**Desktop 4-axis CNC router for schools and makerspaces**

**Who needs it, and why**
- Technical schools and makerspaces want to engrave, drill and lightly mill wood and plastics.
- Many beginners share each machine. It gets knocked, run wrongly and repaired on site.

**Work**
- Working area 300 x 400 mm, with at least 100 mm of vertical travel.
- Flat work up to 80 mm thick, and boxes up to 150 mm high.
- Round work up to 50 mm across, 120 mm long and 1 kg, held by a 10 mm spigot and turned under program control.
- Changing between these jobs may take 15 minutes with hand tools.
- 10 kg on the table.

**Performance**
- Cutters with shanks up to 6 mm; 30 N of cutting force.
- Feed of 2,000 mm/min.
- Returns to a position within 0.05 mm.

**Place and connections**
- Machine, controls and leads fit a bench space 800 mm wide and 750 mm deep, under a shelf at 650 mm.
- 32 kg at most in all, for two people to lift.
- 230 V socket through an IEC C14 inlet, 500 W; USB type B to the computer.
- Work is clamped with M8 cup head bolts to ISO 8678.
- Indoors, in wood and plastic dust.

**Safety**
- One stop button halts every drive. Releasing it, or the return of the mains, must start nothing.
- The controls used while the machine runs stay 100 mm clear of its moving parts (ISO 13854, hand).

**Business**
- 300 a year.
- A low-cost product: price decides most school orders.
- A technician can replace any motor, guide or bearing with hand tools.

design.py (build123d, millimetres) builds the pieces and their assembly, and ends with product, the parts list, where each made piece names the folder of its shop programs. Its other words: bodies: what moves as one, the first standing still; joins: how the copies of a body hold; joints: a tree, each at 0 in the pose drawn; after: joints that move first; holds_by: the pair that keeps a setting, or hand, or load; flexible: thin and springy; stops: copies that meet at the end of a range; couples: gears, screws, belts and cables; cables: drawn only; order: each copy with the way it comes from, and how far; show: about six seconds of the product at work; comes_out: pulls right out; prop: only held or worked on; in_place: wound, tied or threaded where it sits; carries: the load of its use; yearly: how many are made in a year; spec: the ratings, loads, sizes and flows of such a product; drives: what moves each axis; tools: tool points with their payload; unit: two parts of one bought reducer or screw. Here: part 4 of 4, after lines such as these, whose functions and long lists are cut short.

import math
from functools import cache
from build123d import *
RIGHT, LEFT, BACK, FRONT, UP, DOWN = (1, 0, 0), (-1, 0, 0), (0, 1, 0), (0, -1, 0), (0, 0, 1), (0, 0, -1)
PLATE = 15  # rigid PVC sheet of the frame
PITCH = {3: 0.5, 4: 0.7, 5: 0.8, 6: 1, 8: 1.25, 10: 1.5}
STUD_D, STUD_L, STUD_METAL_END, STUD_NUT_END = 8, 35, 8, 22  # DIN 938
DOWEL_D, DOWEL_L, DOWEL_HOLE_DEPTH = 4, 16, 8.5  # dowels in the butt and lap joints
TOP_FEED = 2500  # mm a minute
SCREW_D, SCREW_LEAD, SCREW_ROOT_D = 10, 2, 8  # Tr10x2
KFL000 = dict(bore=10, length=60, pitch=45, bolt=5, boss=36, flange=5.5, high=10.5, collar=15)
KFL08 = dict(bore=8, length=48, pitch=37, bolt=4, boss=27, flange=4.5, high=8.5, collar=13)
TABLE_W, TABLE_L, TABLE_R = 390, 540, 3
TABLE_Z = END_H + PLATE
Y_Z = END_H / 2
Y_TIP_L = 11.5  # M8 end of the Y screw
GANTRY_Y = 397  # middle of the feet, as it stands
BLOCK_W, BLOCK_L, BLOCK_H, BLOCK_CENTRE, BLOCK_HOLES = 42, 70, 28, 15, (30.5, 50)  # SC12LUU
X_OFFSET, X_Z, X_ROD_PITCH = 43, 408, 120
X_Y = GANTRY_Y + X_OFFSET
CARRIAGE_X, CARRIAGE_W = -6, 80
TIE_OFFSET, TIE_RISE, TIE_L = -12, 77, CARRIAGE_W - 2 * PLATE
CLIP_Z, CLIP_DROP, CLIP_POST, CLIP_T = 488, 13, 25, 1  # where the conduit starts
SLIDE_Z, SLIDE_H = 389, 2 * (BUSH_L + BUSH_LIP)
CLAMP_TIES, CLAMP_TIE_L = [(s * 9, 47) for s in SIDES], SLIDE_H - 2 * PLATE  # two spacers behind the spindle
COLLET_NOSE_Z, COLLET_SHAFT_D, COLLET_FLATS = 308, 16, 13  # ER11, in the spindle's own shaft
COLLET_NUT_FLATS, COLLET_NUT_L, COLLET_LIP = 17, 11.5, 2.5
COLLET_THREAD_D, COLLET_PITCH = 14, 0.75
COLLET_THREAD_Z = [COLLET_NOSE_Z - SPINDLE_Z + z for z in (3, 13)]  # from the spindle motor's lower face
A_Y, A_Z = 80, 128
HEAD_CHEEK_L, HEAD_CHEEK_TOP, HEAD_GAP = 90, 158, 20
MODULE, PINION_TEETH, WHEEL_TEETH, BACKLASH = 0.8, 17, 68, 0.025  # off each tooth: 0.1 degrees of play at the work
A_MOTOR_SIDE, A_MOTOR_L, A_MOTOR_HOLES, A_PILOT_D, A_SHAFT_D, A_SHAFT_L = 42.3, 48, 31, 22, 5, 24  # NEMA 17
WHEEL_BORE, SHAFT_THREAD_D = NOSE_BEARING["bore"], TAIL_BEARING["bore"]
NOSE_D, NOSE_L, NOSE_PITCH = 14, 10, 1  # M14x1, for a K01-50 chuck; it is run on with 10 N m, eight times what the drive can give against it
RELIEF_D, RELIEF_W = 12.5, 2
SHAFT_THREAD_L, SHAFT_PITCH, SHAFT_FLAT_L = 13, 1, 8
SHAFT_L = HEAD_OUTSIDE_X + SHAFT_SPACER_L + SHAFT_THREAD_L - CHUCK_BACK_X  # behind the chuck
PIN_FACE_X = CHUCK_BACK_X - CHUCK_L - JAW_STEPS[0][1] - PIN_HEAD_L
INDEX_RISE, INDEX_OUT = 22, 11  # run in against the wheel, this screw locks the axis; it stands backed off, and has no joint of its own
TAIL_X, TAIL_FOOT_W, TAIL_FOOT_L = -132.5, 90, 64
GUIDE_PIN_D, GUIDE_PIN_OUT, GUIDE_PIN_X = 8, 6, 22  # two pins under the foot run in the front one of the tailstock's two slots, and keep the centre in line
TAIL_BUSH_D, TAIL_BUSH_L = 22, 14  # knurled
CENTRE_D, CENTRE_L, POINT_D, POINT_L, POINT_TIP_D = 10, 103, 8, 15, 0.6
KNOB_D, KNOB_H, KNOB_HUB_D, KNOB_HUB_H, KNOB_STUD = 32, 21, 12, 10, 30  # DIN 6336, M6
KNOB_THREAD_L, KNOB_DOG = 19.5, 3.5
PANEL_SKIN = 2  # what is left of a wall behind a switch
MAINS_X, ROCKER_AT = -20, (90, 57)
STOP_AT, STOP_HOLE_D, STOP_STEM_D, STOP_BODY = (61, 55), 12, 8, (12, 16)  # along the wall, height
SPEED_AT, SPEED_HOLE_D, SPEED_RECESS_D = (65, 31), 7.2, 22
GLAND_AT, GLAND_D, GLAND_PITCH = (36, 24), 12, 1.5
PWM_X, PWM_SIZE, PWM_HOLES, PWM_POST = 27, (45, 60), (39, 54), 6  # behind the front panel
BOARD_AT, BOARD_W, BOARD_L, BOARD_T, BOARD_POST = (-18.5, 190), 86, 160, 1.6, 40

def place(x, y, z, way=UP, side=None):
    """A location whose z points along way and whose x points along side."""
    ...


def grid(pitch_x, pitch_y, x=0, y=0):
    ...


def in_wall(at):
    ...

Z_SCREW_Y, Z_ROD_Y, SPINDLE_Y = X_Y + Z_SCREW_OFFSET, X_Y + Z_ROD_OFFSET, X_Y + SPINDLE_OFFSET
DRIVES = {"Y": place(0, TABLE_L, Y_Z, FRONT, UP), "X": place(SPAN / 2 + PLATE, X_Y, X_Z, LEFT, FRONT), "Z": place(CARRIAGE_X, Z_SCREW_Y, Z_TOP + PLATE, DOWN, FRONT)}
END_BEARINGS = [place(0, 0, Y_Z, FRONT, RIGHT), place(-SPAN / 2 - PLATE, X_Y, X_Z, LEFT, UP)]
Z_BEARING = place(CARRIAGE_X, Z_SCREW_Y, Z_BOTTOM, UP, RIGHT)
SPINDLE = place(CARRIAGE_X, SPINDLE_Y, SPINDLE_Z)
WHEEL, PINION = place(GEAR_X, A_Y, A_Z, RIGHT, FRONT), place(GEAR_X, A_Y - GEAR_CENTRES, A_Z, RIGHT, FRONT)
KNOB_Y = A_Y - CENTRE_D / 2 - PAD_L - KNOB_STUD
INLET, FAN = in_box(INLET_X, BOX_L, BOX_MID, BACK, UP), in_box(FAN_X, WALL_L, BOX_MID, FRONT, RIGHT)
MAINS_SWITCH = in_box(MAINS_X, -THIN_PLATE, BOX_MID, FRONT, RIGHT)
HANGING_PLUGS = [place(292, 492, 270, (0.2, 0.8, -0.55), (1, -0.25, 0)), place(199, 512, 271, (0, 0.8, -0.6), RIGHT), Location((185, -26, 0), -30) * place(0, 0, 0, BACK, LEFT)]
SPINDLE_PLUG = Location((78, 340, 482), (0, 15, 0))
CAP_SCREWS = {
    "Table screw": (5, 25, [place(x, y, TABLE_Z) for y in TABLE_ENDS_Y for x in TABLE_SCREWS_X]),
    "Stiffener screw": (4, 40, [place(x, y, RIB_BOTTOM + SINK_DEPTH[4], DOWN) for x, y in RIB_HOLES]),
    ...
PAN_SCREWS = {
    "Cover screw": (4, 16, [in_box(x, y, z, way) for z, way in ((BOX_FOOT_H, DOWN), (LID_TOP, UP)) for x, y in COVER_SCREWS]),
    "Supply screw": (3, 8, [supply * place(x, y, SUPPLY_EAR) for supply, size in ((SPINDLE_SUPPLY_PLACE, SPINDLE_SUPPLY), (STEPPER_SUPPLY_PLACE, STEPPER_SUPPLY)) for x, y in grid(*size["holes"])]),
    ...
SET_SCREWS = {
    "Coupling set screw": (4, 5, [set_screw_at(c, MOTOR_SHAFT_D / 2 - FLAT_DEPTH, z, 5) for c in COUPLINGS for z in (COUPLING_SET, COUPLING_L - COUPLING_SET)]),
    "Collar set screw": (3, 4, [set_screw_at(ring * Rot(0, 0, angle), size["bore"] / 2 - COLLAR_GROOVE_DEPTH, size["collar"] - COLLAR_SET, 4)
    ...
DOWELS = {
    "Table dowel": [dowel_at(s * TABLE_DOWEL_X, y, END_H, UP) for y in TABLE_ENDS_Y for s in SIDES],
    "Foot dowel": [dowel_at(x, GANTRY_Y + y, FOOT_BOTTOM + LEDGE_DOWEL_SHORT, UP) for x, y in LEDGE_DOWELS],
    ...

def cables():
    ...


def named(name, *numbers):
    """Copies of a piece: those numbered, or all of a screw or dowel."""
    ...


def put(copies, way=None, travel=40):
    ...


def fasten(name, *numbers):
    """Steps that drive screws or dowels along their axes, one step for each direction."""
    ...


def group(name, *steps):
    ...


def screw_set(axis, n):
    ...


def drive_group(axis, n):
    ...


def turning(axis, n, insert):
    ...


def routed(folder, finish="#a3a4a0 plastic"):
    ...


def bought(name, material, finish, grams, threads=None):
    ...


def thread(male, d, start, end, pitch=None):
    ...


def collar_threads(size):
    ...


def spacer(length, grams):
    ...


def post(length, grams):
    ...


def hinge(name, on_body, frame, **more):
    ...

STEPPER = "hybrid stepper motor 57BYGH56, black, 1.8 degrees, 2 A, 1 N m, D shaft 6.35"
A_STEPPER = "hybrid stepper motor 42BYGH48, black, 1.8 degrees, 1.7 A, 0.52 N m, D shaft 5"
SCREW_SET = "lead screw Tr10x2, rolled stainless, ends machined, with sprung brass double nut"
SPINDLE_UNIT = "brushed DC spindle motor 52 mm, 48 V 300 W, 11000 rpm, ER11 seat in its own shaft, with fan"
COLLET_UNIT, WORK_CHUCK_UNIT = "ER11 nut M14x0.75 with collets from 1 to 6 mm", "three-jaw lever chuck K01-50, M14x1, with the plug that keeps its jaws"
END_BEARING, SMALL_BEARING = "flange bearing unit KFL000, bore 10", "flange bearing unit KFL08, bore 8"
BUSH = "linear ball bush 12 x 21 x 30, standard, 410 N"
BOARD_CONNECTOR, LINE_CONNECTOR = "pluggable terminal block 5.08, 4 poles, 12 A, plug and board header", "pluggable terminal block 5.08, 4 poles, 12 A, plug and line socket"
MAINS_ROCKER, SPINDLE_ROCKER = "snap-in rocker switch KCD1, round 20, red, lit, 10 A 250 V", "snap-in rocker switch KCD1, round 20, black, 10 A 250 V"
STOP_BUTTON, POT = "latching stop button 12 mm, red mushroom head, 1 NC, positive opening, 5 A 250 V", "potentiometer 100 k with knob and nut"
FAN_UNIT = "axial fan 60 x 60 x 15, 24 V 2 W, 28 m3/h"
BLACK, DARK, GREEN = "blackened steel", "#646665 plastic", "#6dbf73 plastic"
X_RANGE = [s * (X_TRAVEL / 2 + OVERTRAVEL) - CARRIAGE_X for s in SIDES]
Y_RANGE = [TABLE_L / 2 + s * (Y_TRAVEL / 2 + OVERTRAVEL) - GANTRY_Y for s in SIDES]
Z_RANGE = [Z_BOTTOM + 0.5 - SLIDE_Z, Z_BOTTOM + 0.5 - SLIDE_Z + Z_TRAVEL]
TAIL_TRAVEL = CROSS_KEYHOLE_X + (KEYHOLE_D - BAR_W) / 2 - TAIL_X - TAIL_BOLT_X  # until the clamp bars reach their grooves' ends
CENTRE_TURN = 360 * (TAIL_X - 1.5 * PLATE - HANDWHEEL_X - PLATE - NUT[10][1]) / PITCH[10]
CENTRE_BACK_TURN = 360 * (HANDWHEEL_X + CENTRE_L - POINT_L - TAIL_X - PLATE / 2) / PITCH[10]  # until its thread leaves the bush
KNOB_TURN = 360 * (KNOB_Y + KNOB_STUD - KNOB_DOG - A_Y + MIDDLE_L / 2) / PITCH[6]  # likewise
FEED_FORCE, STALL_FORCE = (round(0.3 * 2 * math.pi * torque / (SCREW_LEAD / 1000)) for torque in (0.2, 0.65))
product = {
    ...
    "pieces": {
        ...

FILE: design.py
        "Work shaft": {"folder": "work_shaft", "material": "steel C45", "finish": BLACK,
                       "threads": [thread(True, NOSE_D, (0, 0, -NOSE_L), (0, 0, -RELIEF_W), NOSE_PITCH), thread(True, SHAFT_THREAD_D, (0, 0, SHAFT_L), (0, 0, SHAFT_L - SHAFT_THREAD_L - 1), SHAFT_PITCH)]},
        "Bush spacer": {"folder": "bush_spacer", "material": "acetal (POM)", "finish": "white plastic"},
        "Shaft spacer": {"folder": "shaft_spacer", "material": "brass C360", "finish": "brass"},
        "Gear wheel": {"folder": "gear_wheel", "material": "brass C360", "finish": "brass"},
        "Pinion": {"folder": "pinion", "material": "brass C360", "finish": "brass"},
        "Centre": {"folder": "centre", "material": "steel C45", "finish": "steel", "threads": [thread(True, CENTRE_D, (0, 0, 0), (0, 0, CENTRE_L - POINT_L))]},
        "Centre bush": {"folder": "centre_bush", "material": "brass C360", "finish": "brass", "threads": [thread(False, CENTRE_D, (0, 0, 0), (0, 0, TAIL_BUSH_L))]},
        "Motor cheek": {**routed("motor_cheek"), "threads": [thread(False, 5, (0, INDEX_RISE, PLATE), (0, INDEX_RISE, 0))]},
        "Handwheel": {**routed("handwheel"), "threads": [thread(False, CENTRE_D, (0, 0, 0), (0, 0, PLATE))]},
        "Lock pad": {"folder": "lock_pad", "material": "brass C360", "finish": "brass"},
        "Motion board": {"folder": "motion_board", "material": "FR4", "finish": "green"},
        "Stepper case": bought(STEPPER, "laminated steel", "black paint", 690),
        "Stepper rotor": bought(STEPPER, "stainless steel 303", "ground steel", 18),
        "A stepper case": bought(A_STEPPER, "laminated steel", "black paint", 360, [thread(False, 3, (x, y, 0), (x, y, -4.5)) for x, y in grid(A_MOTOR_HOLES, A_MOTOR_HOLES)]),
        "A stepper rotor": bought(A_STEPPER, "stainless steel 303", "ground steel", 10),
        "Y screw": bought(SCREW_SET, "stainless steel 304", "stainless steel", 270, [thread(True, 8, (0, 0, TABLE_L + KFL000["collar"] + Y_TIP_L), (0, 0, TABLE_L + KFL000["collar"] - 0.3))]),
        "X screw": bought(SCREW_SET, "stainless steel 304", "stainless steel", 210),
        "Z screw": bought(SCREW_SET, "stainless steel 304", "stainless steel", 85),
        "Flange nut": bought(SCREW_SET, "brass", "brass", 33),
        "Preload nut": bought(SCREW_SET, "brass", "brass", 11),
        "Nut spring": bought(SCREW_SET, "spring steel", "steel", 3),
        "End bearing housing": bought(END_BEARING, "zinc", "zinc steel", 45),
        "End bearing insert": bought(END_BEARING, "bearing steel", BLACK, 18, collar_threads(KFL000)),
        "Z bearing housing": bought(SMALL_BEARING, "zinc", "zinc steel", 22),
        "Z bearing insert": bought(SMALL_BEARING, "bearing steel", BLACK, 10, collar_threads(KFL08)),
        "Bush block": bought("housed linear ball bush 12, long, block 42 x 70 x 28, 657 N", "aluminium", "aluminium", 205, [thread(False, 5, (x, y, 0), (x, y, 12)) for x, y in grid(*BLOCK_HOLES)]),
        "X bush": bought(BUSH, "bearing steel", "ground steel", 32),
        "Z bush": bought(BUSH, "bearing steel", "ground steel", 32),
        **{f"{end} {ring} ring": {"bought": f"BEARING {size}"} for end, size in (("Nose", 6001), ("Tail", 6000)) for ring in ("outer", "inner")},
        "Spindle motor": bought(SPINDLE_UNIT, "steel", "chrome", 720),
        "Spindle shaft": bought(SPINDLE_UNIT, "steel", "ground steel", 140, [thread(True, COLLET_THREAD_D, (0, 0, COLLET_THREAD_Z[0]), (0, 0, COLLET_THREAD_Z[1]), COLLET_PITCH)]),
        "Spindle fan": bought(SPINDLE_UNIT, "pa6", "black plastic", 22),
        "Collet nut": bought(COLLET_UNIT, "steel", "ground steel", 16, [thread(False, COLLET_THREAD_D, (0, 0, COLLET_NUT_L), (0, 0, COLLET_LIP), COLLET_PITCH)]),
        "Work chuck": bought(WORK_CHUCK_UNIT, "steel", "ground steel", 260, [thread(False, NOSE_D, (0, 0, 0), (0, 0, NOSE_L + 1), NOSE_PITCH)]),
        "Scroll ring": bought(WORK_CHUCK_UNIT, "steel", "steel", 55),
        "Chuck plug": bought(WORK_CHUCK_UNIT, "pp", "#e8321e plastic", 1.3),
        "Star knob": bought("star knob 32, M6x30 dog-point stud, DIN 6336", "pa6, glass-filled", "black plastic", 18, [thread(True, 6, (0, 0, 0), (0, 0, KNOB_DOG - KNOB_STUD))]),
        "Carriage spacer": spacer(TIE_L, 19),
        "Clamp spacer": spacer(CLAMP_TIE_L, 12),
        "Head spacer": spacer(HEAD_GAP, 7),
        "Clip post": post(CLIP_POST, 5),
        "Short post": post(PWM_POST, 1.3),
        "Board post": post(BOARD_POST, 9),
        "Conduit clip": bought("nylon P-clip 16", "pa6", "black plastic", 1),
        "Lead clip": bought("nylon P-clip 9.5", "pa6", "black plastic", 0.8),
        "Cable tie": bought("nylon tie strap 2.5 wide, with its tail left on", "pa6", "black plastic", 0.5),
        "Hank tie": {**bought("nylon tie strap 2.5 wide, cut short", "pa6", "black plastic", 0.2), "flexible": True},
        "Stepper supply": bought("enclosed power supply 230 V to 24 V 200 W, slim, 194 x 55 x 26", "aluminium", "aluminium", 470),
        "Spindle supply": bought("enclosed power supply 230 V to 48 V 480 W, slim, 240 x 62 x 31", "aluminium", "aluminium", 780),
        "Speed controller": bought("PWM speed control board for a DC spindle, 12 to 60 V, 20 A, with adjustable current limit", "glass-filled epoxy board", "green", 43),
        "Stepper driver": bought("stepper driver module DRV8825 with heat sink, 45 V 2.2 A", "glass-filled epoxy board", "aluminium", 5),
        "Motor header": bought(BOARD_CONNECTOR, "pa6", GREEN, 2),
        "Box plug": bought(BOARD_CONNECTOR, "pa6", GREEN, 7),
        "Lead plug": bought(LINE_CONNECTOR, "pa6", GREEN, 7),
        "Lead socket": bought(LINE_CONNECTOR, "pa6", GREEN, 6),
        "Spindle plug": bought("wire-to-wire plug and socket, keyed, 2 poles, 10 A", "pa6", "white plastic", 2),
        "Mains switch": bought(MAINS_ROCKER, "pa6", "black plastic", 4.6),
        "Mains rocker": bought(MAINS_ROCKER, "pc", "red plastic", 1.6),
        "Spindle switch": bought(SPINDLE_ROCKER, "pa6", "black plastic", 4.6),
        "Spindle rocker": bought(SPINDLE_ROCKER, "pa6", "black plastic", 1.5),
        "Stop switch": bought(STOP_BUTTON, "pa6", "black plastic", 5, [thread(True, STOP_HOLE_D, (0, 0, 4), (0, 0, -PANEL_SKIN), 0.75)]),
        "Stop stem": bought(STOP_BUTTON, "pa6", "black plastic", 1),
        "Stop head": bought(STOP_BUTTON, "pa6", "red plastic", 2),
        "Stop nut": bought(STOP_BUTTON, "brass", "zinc steel", 1, [thread(False, STOP_HOLE_D, (0, 0, 0), (0, 0, 2), 0.75)]),
        "Speed pot": bought(POT, "steel", "zinc steel", 6, [thread(True, 7, (0, 0, 4), (0, 0, -PANEL_SKIN), 0.75)]),
        "Pot shaft": bought(POT, "aluminium", "aluminium", 1.5),
        "Speed knob": bought(POT, "abs", "black plastic", 3),
        "Pot nut": bought(POT, "steel", "zinc steel", 0.7, [thread(False, 7, (0, 0, 0), (0, 0, 2), 0.75)]),
        "Gland": bought("cable gland M12x1.5, for 3 to 6.5 mm", "pa6", "black plastic", 4, [thread(True, GLAND_D, (0, 0, 0), (0, 0, -8), GLAND_PITCH)]),
        "Mains inlet": bought("IEC appliance inlet C14, 10 A, with fuse T 4 A, screwed, 4.8 mm tabs", "pa6", "black plastic", 18),
        "Fan frame": bought(FAN_UNIT, "pbt, glass-filled", "black plastic", 24),
        "Fan rotor": bought(FAN_UNIT, "pbt, glass-filled", "black plastic", 17),
        "Fan filter": bought("filter disc of open-cell foam, 56 x 6", "polyurethane foam", "black plastic", 0.5),
        "Box foot": {"bought": "FOOT 12x6"},
        "Disc sleeve": {**bought("software disc in its paper sleeve", "card", "white plastic", 19), "prop": True},
        "USB B plug": bought("USB plug, type B, moulded on its lead", "pvc", "black plastic", 8),
        "USB A plug": bought("USB plug, type A, moulded on its lead", "pvc", "black plastic", 7),
        "Ferrite": bought("clip-on ferrite for a 4 mm lead", "ferrite", "black plastic", 12),
        "Tailstock bolt": bought("stud M8x35, DIN 938", "steel", BLACK, 15,
                                 [thread(True, STUD_D, (0, 0, 0), (0, 0, STUD_METAL_END)), thread(True, STUD_D, (0, 0, STUD_METAL_END + STUD_L), (0, 0, STUD_METAL_END + STUD_L - STUD_NUT_END))]),
        "Guide pin": {"bought": f"ISO2338 {GUIDE_PIN_D}x{DOWEL_L}"},
        "Index screw": {"bought": "ISO4017 M5x30", "finish": BLACK},
        "Earth washer": bought("toothed lock washer M4, DIN 6798 A", "spring steel", "zinc steel", 0.1),
        "Tailstock nut": {"bought": "ISO4032 M8", "finish": BLACK},
        "Tailstock washer": {"bought": "ISO7089 M8", "finish": BLACK},
        "Y tip nut": {"bought": "ISO7040 M8", "finish": "zinc steel"},
        "Riser nut": {"bought": "ISO7040 M5", "finish": "zinc steel"},
        "Riser washer": {"bought": "ISO7089 M5", "finish": "zinc steel"},
        "Index nut": {"bought": "ISO4032 M5", "finish": BLACK},
        "Earth nut": {"bought": "ISO4032 M4", "finish": "zinc steel"},
        "Handwheel nut": {"bought": "ISO4032 M10", "finish": BLACK},
        "Shaft nut": {"bought": "ISO10511 M10x1", "finish": BLACK},
        **{name: {"bought": f"ISO4762 M{m}x{length}", "finish": BLACK} for name, (m, length, _) in CAP_SCREWS.items()},
        **{name: {"bought": f"ISO7045 M{m}x{length}", "finish": "zinc steel"} for name, (m, length, _) in PAN_SCREWS.items()},
        **{name: {"bought": f"ISO4026 M{m}x{length}", "finish": BLACK} for name, (m, length, _) in SET_SCREWS.items()},
        **{name: {"bought": f"ISO2338 {DOWEL_D}x{DOWEL_L}"} for name in DOWELS},
    },
    "bodies": {
        "base": ["Table-1"],
        "gantry": ["Cross member-1", "Nut bracket-1", "Left upright-1", "Right upright-1", "Rear beam-1", "Cable tie-1", *named("Hank tie", 1, 3), "Lead clip-1", "Stepper case-2", "End bearing housing-2", *screw_set("Y", 1)[1:],
                   *named("Bush block", 1, 2, 3, 4), *named("Riser nut", 1, 2, 3, 4), *named("Riser washer", *range(1, 9)), *named("Motor screw", 5, 6, 7, 8), *named("End bearing screw", 3, 4), *named("Nut screw", 1, 2), "Lead clip screw-1",
                   *[c for name in ("Gantry foot", "Riser", "X rod", "Beam bracket") for c in named(name, 1, 2)],
                   *[c for name in ("Block screw", "Nut bracket screw", "Foot screw", "Foot dowel", "Riser dowel", "Riser screw", "Riser bolt", "X rod screw", "Beam screw", "Bracket screw") for c in named(name)]],
        "carriage": ["Z top plate-1", "Z bottom plate-1", "Stepper case-3", "Z bearing housing-1", "Clip post-1", "Conduit clip-1", *screw_set("X", 2)[1:],
                     *named("X bush", 1, 2, 3, 4), *named("Motor screw", 9, 10, 11, 12), *named("Nut screw", 3, 4),
                     *[c for name in ("Carriage side", "Carriage spacer", "Bush spacer", "Z rod") for c in named(name, 1, 2)],
                     *[c for name in ("Carriage screw", "Z plate screw", "Z plate dowel", "Z rod screw", "Z bearing screw", "Clip screw") for c in named(name)]],
        "slide": ["Lower clamp-1", "Upper clamp-1", "Nut pad-1", "Spindle motor-1", *screw_set("Z", 3)[1:], *named("Z bush", 1, 2, 3, 4), *named("Clamp spacer", 1, 2),
                  *[c for name in ("Z nut screw", "Nut pad dowel", "Clamp tie screw", "Pinch screw") for c in named(name)]],
        "spindle": ["Spindle shaft-1", "Spindle fan-1", "Collet nut-1"],
        "Y screw": [*turning("Y", 1, "End bearing insert-1"), "Y tip nut-1"],
        "X screw": turning("X", 2, "End bearing insert-2"),
        "Z screw": turning("Z", 3, "Z bearing insert-1"),
        "A": ["Work shaft-1", "Gear wheel-1", "Wheel set screw-1", "Nose inner ring-1", "Tail inner ring-1", "Shaft spacer-1", "Shaft nut-1", "Work chuck-1", "Scroll ring-1", "Chuck plug-1"],
        "A pinion": ["A stepper rotor-1", "Pinion-1", "Pinion set screw-1"],
        "tailstock": ["Tailstock foot-1", "Guide cheek-1", "Lock block-1", "Bush cheek-1", "Centre bush-1", "Lock pad-1", *named("Tailstock bolt", 1, 2, 3, 4), *named("Tailstock nut", 1, 2, 3, 4),
                      *named("Tailstock washer", 1, 2, 3, 4), *named("Clamp bar", 1, 2), *named("Guide pin", 1, 2), *named("Tail cheek screw"), *named("High tie screw"), *named("Low tie screw"), *named("Tail dowel")],
        "centre": ["Centre-1", "Handwheel-1", "Handwheel nut-1", "Handwheel set screw-1"],
        "centre lock": ["Star knob-1"],
        "mains rocker": ["Mains rocker-1"],
        "spindle rocker": ["Spindle rocker-1"],
        "stop": ["Stop stem-1", "Stop head-1"],
        "speed knob": ["Pot shaft-1", "Speed knob-1"],
        "fan": ["Fan rotor-1"],
        "X plug": ["Lead plug-1", "Lead socket-1"],
        "Z plug": ["Lead plug-2", "Lead socket-2"],
        "spindle plug": ["Spindle plug-1"],
    },
    "joins": [
        *[[f"X bush-{n}", f"Carriage side-{(n + 1) // 2}", "press"] for n in range(1, 5)],
        *[[f"Z bush-{n}", "Lower clamp-1" if n < 3 else "Upper clamp-1", "press"] for n in range(1, 5)],
        ["Spindle motor-1", "Lower clamp-1", "clamp"], ["Spindle motor-1", "Upper clamp-1", "clamp"],
        ["Nose outer ring-1", "Chuck cheek-1", "press"], ["Tail outer ring-1", "Motor cheek-1", "press"],
        ["Nose inner ring-1", "Work shaft-1", "press"], ["Tail inner ring-1", "Work shaft-1", "press"],
        ["Centre bush-1", "Bush cheek-1", "press"],
        *[[f"Guide pin-{n}", "Tailstock foot-1", "press"] for n in (1, 2)],  # m6 in a reamed hole
        ["Speed knob-1", "Pot shaft-1", "press"], ["Stop head-1", "Stop stem-1", "press"],
        ["Cable tie-1", "Rear beam-1", "tie"],
        ["Fan filter-1", "Box rear-1", "press"],
        ["Mains switch-1", "Box front-1", "snap"], ["Spindle switch-1", "Box left wall-1", "snap"],
        *[[f"{name}-{n}", "Motion board-1", "solder"] for name in ("Stepper driver", "Motor header") for n in range(1, 5)],
        *[[f"Box foot-{n}", "Box floor-1", "glue"] for n in range(1, 5)],  # self-adhesive
        ["Disc sleeve-1", "Box lid-1", "rests"], ["USB B plug-1", "Disc sleeve-1", "rests"], ["USB A plug-1", "Disc sleeve-1", "rests"],
    ],
    "joints": [  # the gantry's height is set by bolting it anew, and has no joint here
        {"name": "Y", "type": "slide", "on": "base", "moves": "gantry", "at": [0, GANTRY_Y, Y_Z], "axis": BACK, "range": Y_RANGE},
        {"name": "X", "type": "slide", "on": "gantry", "moves": "carriage", "at": [CARRIAGE_X, X_Y, X_Z], "axis": RIGHT, "range": X_RANGE},
        {"name": "Z", "type": "slide", "on": "carriage", "moves": "slide", "at": [CARRIAGE_X, Z_ROD_Y, SLIDE_Z + SLIDE_H / 2], "axis": UP, "range": Z_RANGE},
        hinge("spindle", "slide", SPINDLE),
        hinge("A", "base", WHEEL),
        hinge("A pinion", "base", PINION),
        hinge("Y screw", "base", END_BEARINGS[0]),
        hinge("X screw", "gantry", END_BEARINGS[1]),
        hinge("Z screw", "carriage", Z_BEARING),
        {"name": "tailstock", "type": "slide", "on": "base", "moves": "tailstock", "at": [TAIL_X, A_Y, TABLE_Z], "axis": RIGHT, "range": [0, TAIL_TRAVEL], "holds_by": ["Clamp bar-1", "Table-1"]},
        {"name": "centre lock", "type": "screw", "on": "tailstock", "moves": "centre lock", "at": [TAIL_X, KNOB_Y, A_Z], "axis": FRONT, "pitch": PITCH[6], "range": [0, KNOB_TURN], "comes_out": True},
        {"name": "centre", "type": "screw", "on": "tailstock", "moves": "centre", "at": [TAIL_X, A_Y, A_Z], "axis": RIGHT, "pitch": PITCH[10], "range": [-CENTRE_BACK_TURN, CENTRE_TURN], "comes_out": True,
         "after": {"centre lock": 360}, "holds_by": ["Lock pad-1", "Centre-1"]},
        hinge("mains rocker", "base", MAINS_SWITCH * place(0, 0, 0, LEFT), range=[0, 20], holds_by=["Mains rocker-1", "Mains switch-1"]),
        hinge("spindle rocker", "base", in_wall(ROCKER_AT) * place(0, 0, 0, LEFT), range=[0, 20], holds_by=["Spindle rocker-1", "Spindle switch-1"]),
        {**hinge("stop", "base", in_wall(STOP_AT) * place(0, 0, 0, DOWN), range=[0, 3], holds_by=["Stop stem-1", "Stop switch-1"]), "type": "slide"},
        hinge("speed knob", "base", in_wall(SPEED_AT), range=[0, 270], holds_by=["Pot shaft-1", "Speed pot-1"]),
        hinge("fan", "base", FAN),
        *[{**hinge(name, body, frame, slack=True), "type": "ball"}  # these hang on their leads
          for name, body, frame in (("X plug", "gantry", HANGING_PLUGS[0]), ("Z plug", "gantry", HANGING_PLUGS[1]), ("spindle plug", "slide", SPINDLE_PLUG))],
    ],
    "stops": [
        {"joint": "tailstock", "at": 0, "between": ["Tailstock bolt-1", "Table-1"]},
        {"joint": "tailstock", "at": TAIL_TRAVEL, "between": ["Clamp bar-1", "Table-1"]},
        {"joint": "centre", "at": CENTRE_TURN, "between": ["Handwheel nut-1", "Guide cheek-1"]},
    ],
    "couples": [
        *[{"follows": f"{axis} screw", "drive": axis, "ratio": sense * 360 / SCREW_LEAD, "between": [f"{axis} screw-1", f"Flange nut-{n}"], "unit": True}
          for n, axis, sense in ((1, "Y", 1), (2, "X", 1), (3, "Z", -1))],
        {"follows": "A pinion", "drive": "A", "ratio": -WHEEL_TEETH / PINION_TEETH, "between": ["Pinion-1", "Gear wheel-1"]},
    ],
    "drives": [
        *[{"joint": axis, "by": [f"Stepper case-{n}", f"Stepper rotor-{n}"], "rated": FEED_FORCE, "peak": STALL_FORCE, "speed": TOP_FEED / 60} for n, axis in enumerate(DRIVES, 1)],
        {"joint": "A", "by": ["A stepper case-1", "A stepper rotor-1"], "rated": 1.0, "peak": 1.25, "speed": 360},  # 0.32 N m at 1.5 A, through 4 to 1
        {"joint": "spindle", "by": ["Spindle motor-1", "Spindle shaft-1"], "rated": 0.26, "peak": 0.26, "speed": 6 * 11000},
    ],
    "tools": [
        {"on": "Collet nut-1", "at": [CARRIAGE_X, SPINDLE_Y, COLLET_NOSE_Z], "payload_kg": 3},  # it carries no load but the cutter's 30 N
        {"on": "Work chuck-1", "at": [PIN_FACE_X, A_Y, A_Z], "payload_kg": 1},
    ],

    # Supply rails; the mains lead plugs into the inlet at the rear
    #   230 V, 2.5 A: inlet with a T 4 A fuse, lit rocker; from there the stepper supply, and through the board's relay K2 (16 A, 100 A inrush) the spindle supply.
    #   Earth: inlet, stud in the aluminium floor, both supplies' cases. The machine itself carries 48 V at most, and its frame is PVC.
    #   24 V, 8.4 A: stepper supply to the motion board, for the fan, the logic's regulator (5 V, 40 mA) and, through relay K1, the four drivers and K2's coil.
    #   48 V, 10 A: spindle supply to the speed controller.
    # Stop
    #   The stop button lies in the coil of K1, which holds itself in; it carries 24 V and 17 mA. Pressed, it drops K1 and with it K2, and so cuts every drive.
    #   Releasing it, or the return of the mains, starts nothing: K1 stays out until the host resets the board. The logic stays alive and reports the stop.
    #   K2 closes only while K1 is in, the spindle switch is on and the host asks for the spindle.
    # Loads
    #   X, Z and Y steppers, 2 A peak (1.4 A rms) a phase; A stepper, 1.5 A peak (1.1 A rms), which warms it by 25 K. Drivers 1 to 4 (X, Z, A, Y), headers 1 to 4, four cores of 0.5 mm2 each;
    #   X, Z and A by way of their hanging plugs. They run open loop, with no brakes, encoders or limit switches, in quarter steps: 2.5 um each, 16.7 kHz at top feed.
    #   The screws lock themselves, so Z stays up without power.
    #   Spindle, 8 A at its rated 300 W, and held there by the current limit: speed controller, two cores of 1 mm2 through gland, conduit and the white plug; the knob sets its speed.
    #   Fan, 0.08 A: the board's fan header. Tool setter: the board's opto-coupled probe header. Host: the USB lead, into the socket beside it; a TVS array clamps its data lines.
    "cables": cables(),
    "order": [
        group("Y nut", put("Nut bracket"), put(screw_set("Y", 1), FRONT, 190), *fasten("Nut screw", 1, 2)),
        group("Y slide", put("Cross member"), *fasten("Foot dowel"), put(named("Bush block", 1, 2, 3, 4), UP), put("@Y nut", UP), put(named("Y rod", 1, 2, 3, 4), FRONT, 200)),
        drive_group("Y", 1),
        # Blocks and nut bracket are screwed down last, when rods and screw have lined them up
        group("base", put("Front plate"), put("@Y slide", BACK, 60), put("Rear plate", BACK), *fasten("Y rod screw"),
              put(["End bearing housing-1", "End bearing insert-1"], FRONT), *fasten("End bearing screw", 1, 2), *fasten("Collar set screw", 1, 2), put("Y tip nut", FRONT, 20),
              put("@Y drive", BACK, 50), *fasten("Motor screw", 1, 2, 3, 4), *fasten("Coupling set screw", 2), *fasten("Block screw"), *fasten("Nut bracket screw")),
        group("table", put("Table"), put(named("Clamp bar", 1, 2), DOWN, 15), put("Table liner", DOWN, 15), put(named("Stiffener", 1, 2), DOWN), *fasten("Stiffener screw")),
        put("@base"), *fasten("Table dowel"), put("@table", UP, 60), *fasten("Table screw"), put("Work stop", UP), *fasten("Work stop screw"),
        group("right side", put("Carriage side-2"), put(named("X bush", 3, 4), LEFT)),
        group("lower clamp", put("Lower clamp"), put(named("Z bush", 1, 2), UP)),
        group("upper clamp", put("Upper clamp"), put(named("Z bush", 3, 4), DOWN), *fasten("Nut pad dowel"), put("Nut pad", DOWN, 20), put(screw_set("Z", 3), DOWN, 90), *fasten("Z nut screw")),
        group("slide", put("@lower clamp"), put(named("Clamp spacer", 1, 2), UP), put("@upper clamp", UP, 130), *fasten("Clamp tie screw")),
        group("spindle", put(["Spindle motor-1", "Spindle shaft-1", "Spindle fan-1"]), put("Collet nut", DOWN, 25)),
        drive_group("Z", 3),
        group("carriage", put("Carriage side-1"), put(named("X bush", 1, 2), RIGHT), put(screw_set("X", 2), RIGHT, 210), *fasten("Nut screw", 3, 4),
              put(named("Carriage spacer", 1, 2), RIGHT), put("@right side", RIGHT, 200), *fasten("Carriage screw"), *fasten("Z plate dowel"),
              put("Z bottom plate", DOWN), *fasten("Z plate screw", 1, 2, 3, 4), put(["Z bearing housing-1", "Z bearing insert-1"], UP, 190), *fasten("Z bearing screw"),
              put(named("Z rod", 1, 2), UP), *fasten("Z rod screw", 1, 2), put("@slide", UP, 190), *fasten("Collar set screw", 5, 6),
              put("Z top plate", UP), *fasten("Z plate screw", 5, 6, 7, 8), *fasten("Z rod screw", 3, 4), put("@Z drive", UP), *fasten("Motor screw", 9, 10, 11, 12), *fasten("Coupling set screw", 6),
              put("@spindle", UP, 160), *fasten("Pinch screw"), put("Clip post", BACK, 15), put("Conduit clip", BACK, 15), *fasten("Clip screw"), put("Spindle plug", RIGHT, 20)),
        drive_group("X", 2),
        group("left upright", put("Left upright"), put("Beam bracket-1", RIGHT), *fasten("Bracket screw", 1, 2)),
        group("right upright", put("Right upright"), put("Beam bracket-2", LEFT), *fasten("Bracket screw", 3, 4), put("Lead clip", BACK, 15), *fasten("Lead clip screw", 1)),
        group("bridge", put("@carriage"), put(named("Bush spacer", 1, 2), BACK), put(named("X rod", 1, 2), RIGHT, 250), put("@left upright", LEFT), put("@right upright", RIGHT), *fasten("X rod screw"),
              put("Rear beam", BACK), *fasten("Beam screw"), put(["End bearing housing-2", "End bearing insert-2"], LEFT), *fasten("End bearing screw", 3, 4), *fasten("Collar set screw", 3, 4),
              put("@X drive", RIGHT, 50), *fasten("Motor screw", 5, 6, 7, 8), *fasten("Coupling set screw", 4), {**put("Cable tie"), "in_place": "tied"}),
        group("left leg", put("Riser-1"), *fasten("Riser dowel", 1, 2, 3, 4), put("Gantry foot-1", RIGHT), *fasten("Riser screw", 1, 2, 3)),
        group("right leg", put("Riser-2"), *fasten("Riser dowel", 5, 6, 7, 8), put("Gantry foot-2", LEFT), *fasten("Riser screw", 4, 5, 6)),
        group("gantry", put("@bridge"), put("@left leg", LEFT), put("@right leg", RIGHT), put(named("Riser washer", 1, 2, 7, 8), LEFT, 10), put(named("Riser washer", 3, 4, 5, 6), RIGHT, 10),
              *fasten("Riser bolt"), put(named("Riser nut", 1, 2), RIGHT, 15), put(named("Riser nut", 3, 4), LEFT, 15)),
        put("@gantry", UP, 90), *fasten("Foot screw"),
        group("chuck side", put("Chuck cheek"), put(["Nose outer ring-1", "Nose inner ring-1"], LEFT, 15), put("Work shaft", LEFT, 70), put("Gear wheel", RIGHT, 50), *fasten("Wheel set screw")),
        group("A drive", put("Motor cheek"), put(["Tail outer ring-1", "Tail inner ring-1"], RIGHT, 15), put(named("Head spacer", 1, 2, 3, 4), LEFT), *fasten("Spacer screw", 5, 6, 7, 8),
              put(["A stepper case-1", "A stepper rotor-1"], RIGHT), *fasten("A motor screw"), put("Pinion", LEFT, 20), *fasten("Pinion set screw")),
        group("headstock", put("@chuck side"), put("@A drive", RIGHT, 50), *fasten("Spacer screw", 1, 2, 3, 4),
              put("Shaft spacer", RIGHT, 20), put("Shaft nut", RIGHT, 20), put("Index nut", RIGHT, 10), put("Index screw", RIGHT, 30), *fasten("Head dowel"), put("Headstock foot", DOWN), *fasten("Head cheek screw")),
        *fasten("Headstock dowel"), put("@headstock", UP), *fasten("Headstock screw"), put(["Work chuck-1", "Scroll ring-1", "Chuck plug-1"], LEFT, 20),
        put(named("Tailstock bolt", 1, 2, 3, 4), UP, 25),
        group("handwheel", put("Centre"), put("Handwheel nut", LEFT, 30), put("Handwheel", LEFT, 20), *fasten("Handwheel set screw")),
        group("tailstock", put("Bush cheek"), put("Centre bush", RIGHT, 20), put("Lock block", LEFT), put("Guide cheek", LEFT), *fasten("High tie screw"), *fasten("Low tie screw"), *fasten("Tail dowel"),
              put("Tailstock foot", DOWN), *fasten("Tail cheek screw"), put(named("Guide pin", 1, 2), DOWN, 15), put("@handwheel", LEFT, 70), put("Lock pad", FRONT, 30), put("Star knob", FRONT, 25)),
        put("@tailstock", UP), put(named("Tailstock washer", 1, 2, 3, 4), UP, 20), put(named("Tailstock nut", 1, 2, 3, 4), UP, 20),
        group("board", put("Motion board"), put(named("Stepper driver", 1, 2, 3, 4), UP, 10), put(named("Motor header", 1, 2, 3, 4), UP, 10)),
        group("left wall", put("Box left wall"), put(["Spindle switch-1", "Spindle rocker-1"], LEFT, 30), put(["Stop switch-1", "Stop stem-1"], RIGHT), put("Stop nut", LEFT, 20), put("Stop head", LEFT, 15),
              put(["Speed pot-1", "Pot shaft-1"], RIGHT, 30), put("Pot nut", LEFT, 20), put("Speed knob", LEFT, 20), put("Gland", LEFT, 15), put("Lead clip-2", LEFT, 15), *fasten("Lead clip screw", 2)),
        group("right wall", put("Box right wall"), put("Stepper supply", LEFT), *fasten("Supply screw", 5, 6, 7, 8)),
        group("front panel", put("Box front"), put(["Mains switch-1", "Mains rocker-1"], FRONT, 30), put(named("Short post", 1, 2, 3, 4), BACK, 10), put("Speed controller", BACK), *fasten("Board screw", 1, 2, 3, 4)),
        group("rear panel", put("Box rear"), put("Mains inlet", BACK), *fasten("Inlet screw"), put("Fan filter", FRONT, 15), put(["Fan frame-1", "Fan rotor-1"], FRONT), *fasten("Fan screw")),
        group("box", put("Box floor"), put(named("Box foot", 1, 2, 3, 4), DOWN, 10), *fasten("Earth screw"), put("Earth nut-1", UP, 15), put("Earth washer", UP, 15), put("Earth nut-2", UP, 15),
              put("Spindle supply", UP), *fasten("Supply screw", 1, 2, 3, 4), put(named("Board post", 1, 2, 3, 4, 5, 6), UP, 10),
              put("@board", UP), *fasten("Board screw", *range(5, 11)), put("@left wall", LEFT), put("@right wall", RIGHT), *fasten("Cover screw", 1, 2, 3, 4),
              put("@front panel", FRONT, 50), put("@rear panel", BACK), *fasten("Panel screw"), put("Box lid", UP), *fasten("Cover screw", 5, 6, 7, 8), put(named("Box plug", 1, 2, 3, 4), LEFT, 25)),
        put("@box", RIGHT, 60),
        *[put([f"Lead plug-{n}", f"Lead socket-{n}"], way, 30) for n, way in ((1, BACK), (2, BACK), (3, FRONT))],
        *[{**put(f"Hank tie-{n}"), "in_place": "tied"} for n in (1, 2, 3)],
        put("Disc sleeve", UP, 10), put(["USB B plug-1", "USB A plug-1"], UP, 20), put(named("Ferrite", 1, 2), UP, 20),
    ],
    "show": [
        {"move": {"Y": A_Y - SPINDLE_Y, "X": -20, "spindle": 720}, "seconds": 2},
        {"move": {"Z": Z_RANGE[0], "spindle": 1440}, "seconds": 1},
        {"move": {"X": -80, "A": 360, "spindle": 2880}, "seconds": 1.5, "steady": True},
        {"move": {"X": 30, "A": 720, "spindle": 4320}, "seconds": 1.5, "steady": True},
        {"move": {"Z": 30, "spindle": 5040}, "seconds": 0.8},
        {"move": {"Y": 0, "X": 130}, "seconds": 1.5},
    ],
    "carries": [{"on": ["Table-1"], "newtons": 100}],
    "spec": {"grams": 28000, "volts": 230, "watts": 500},
}
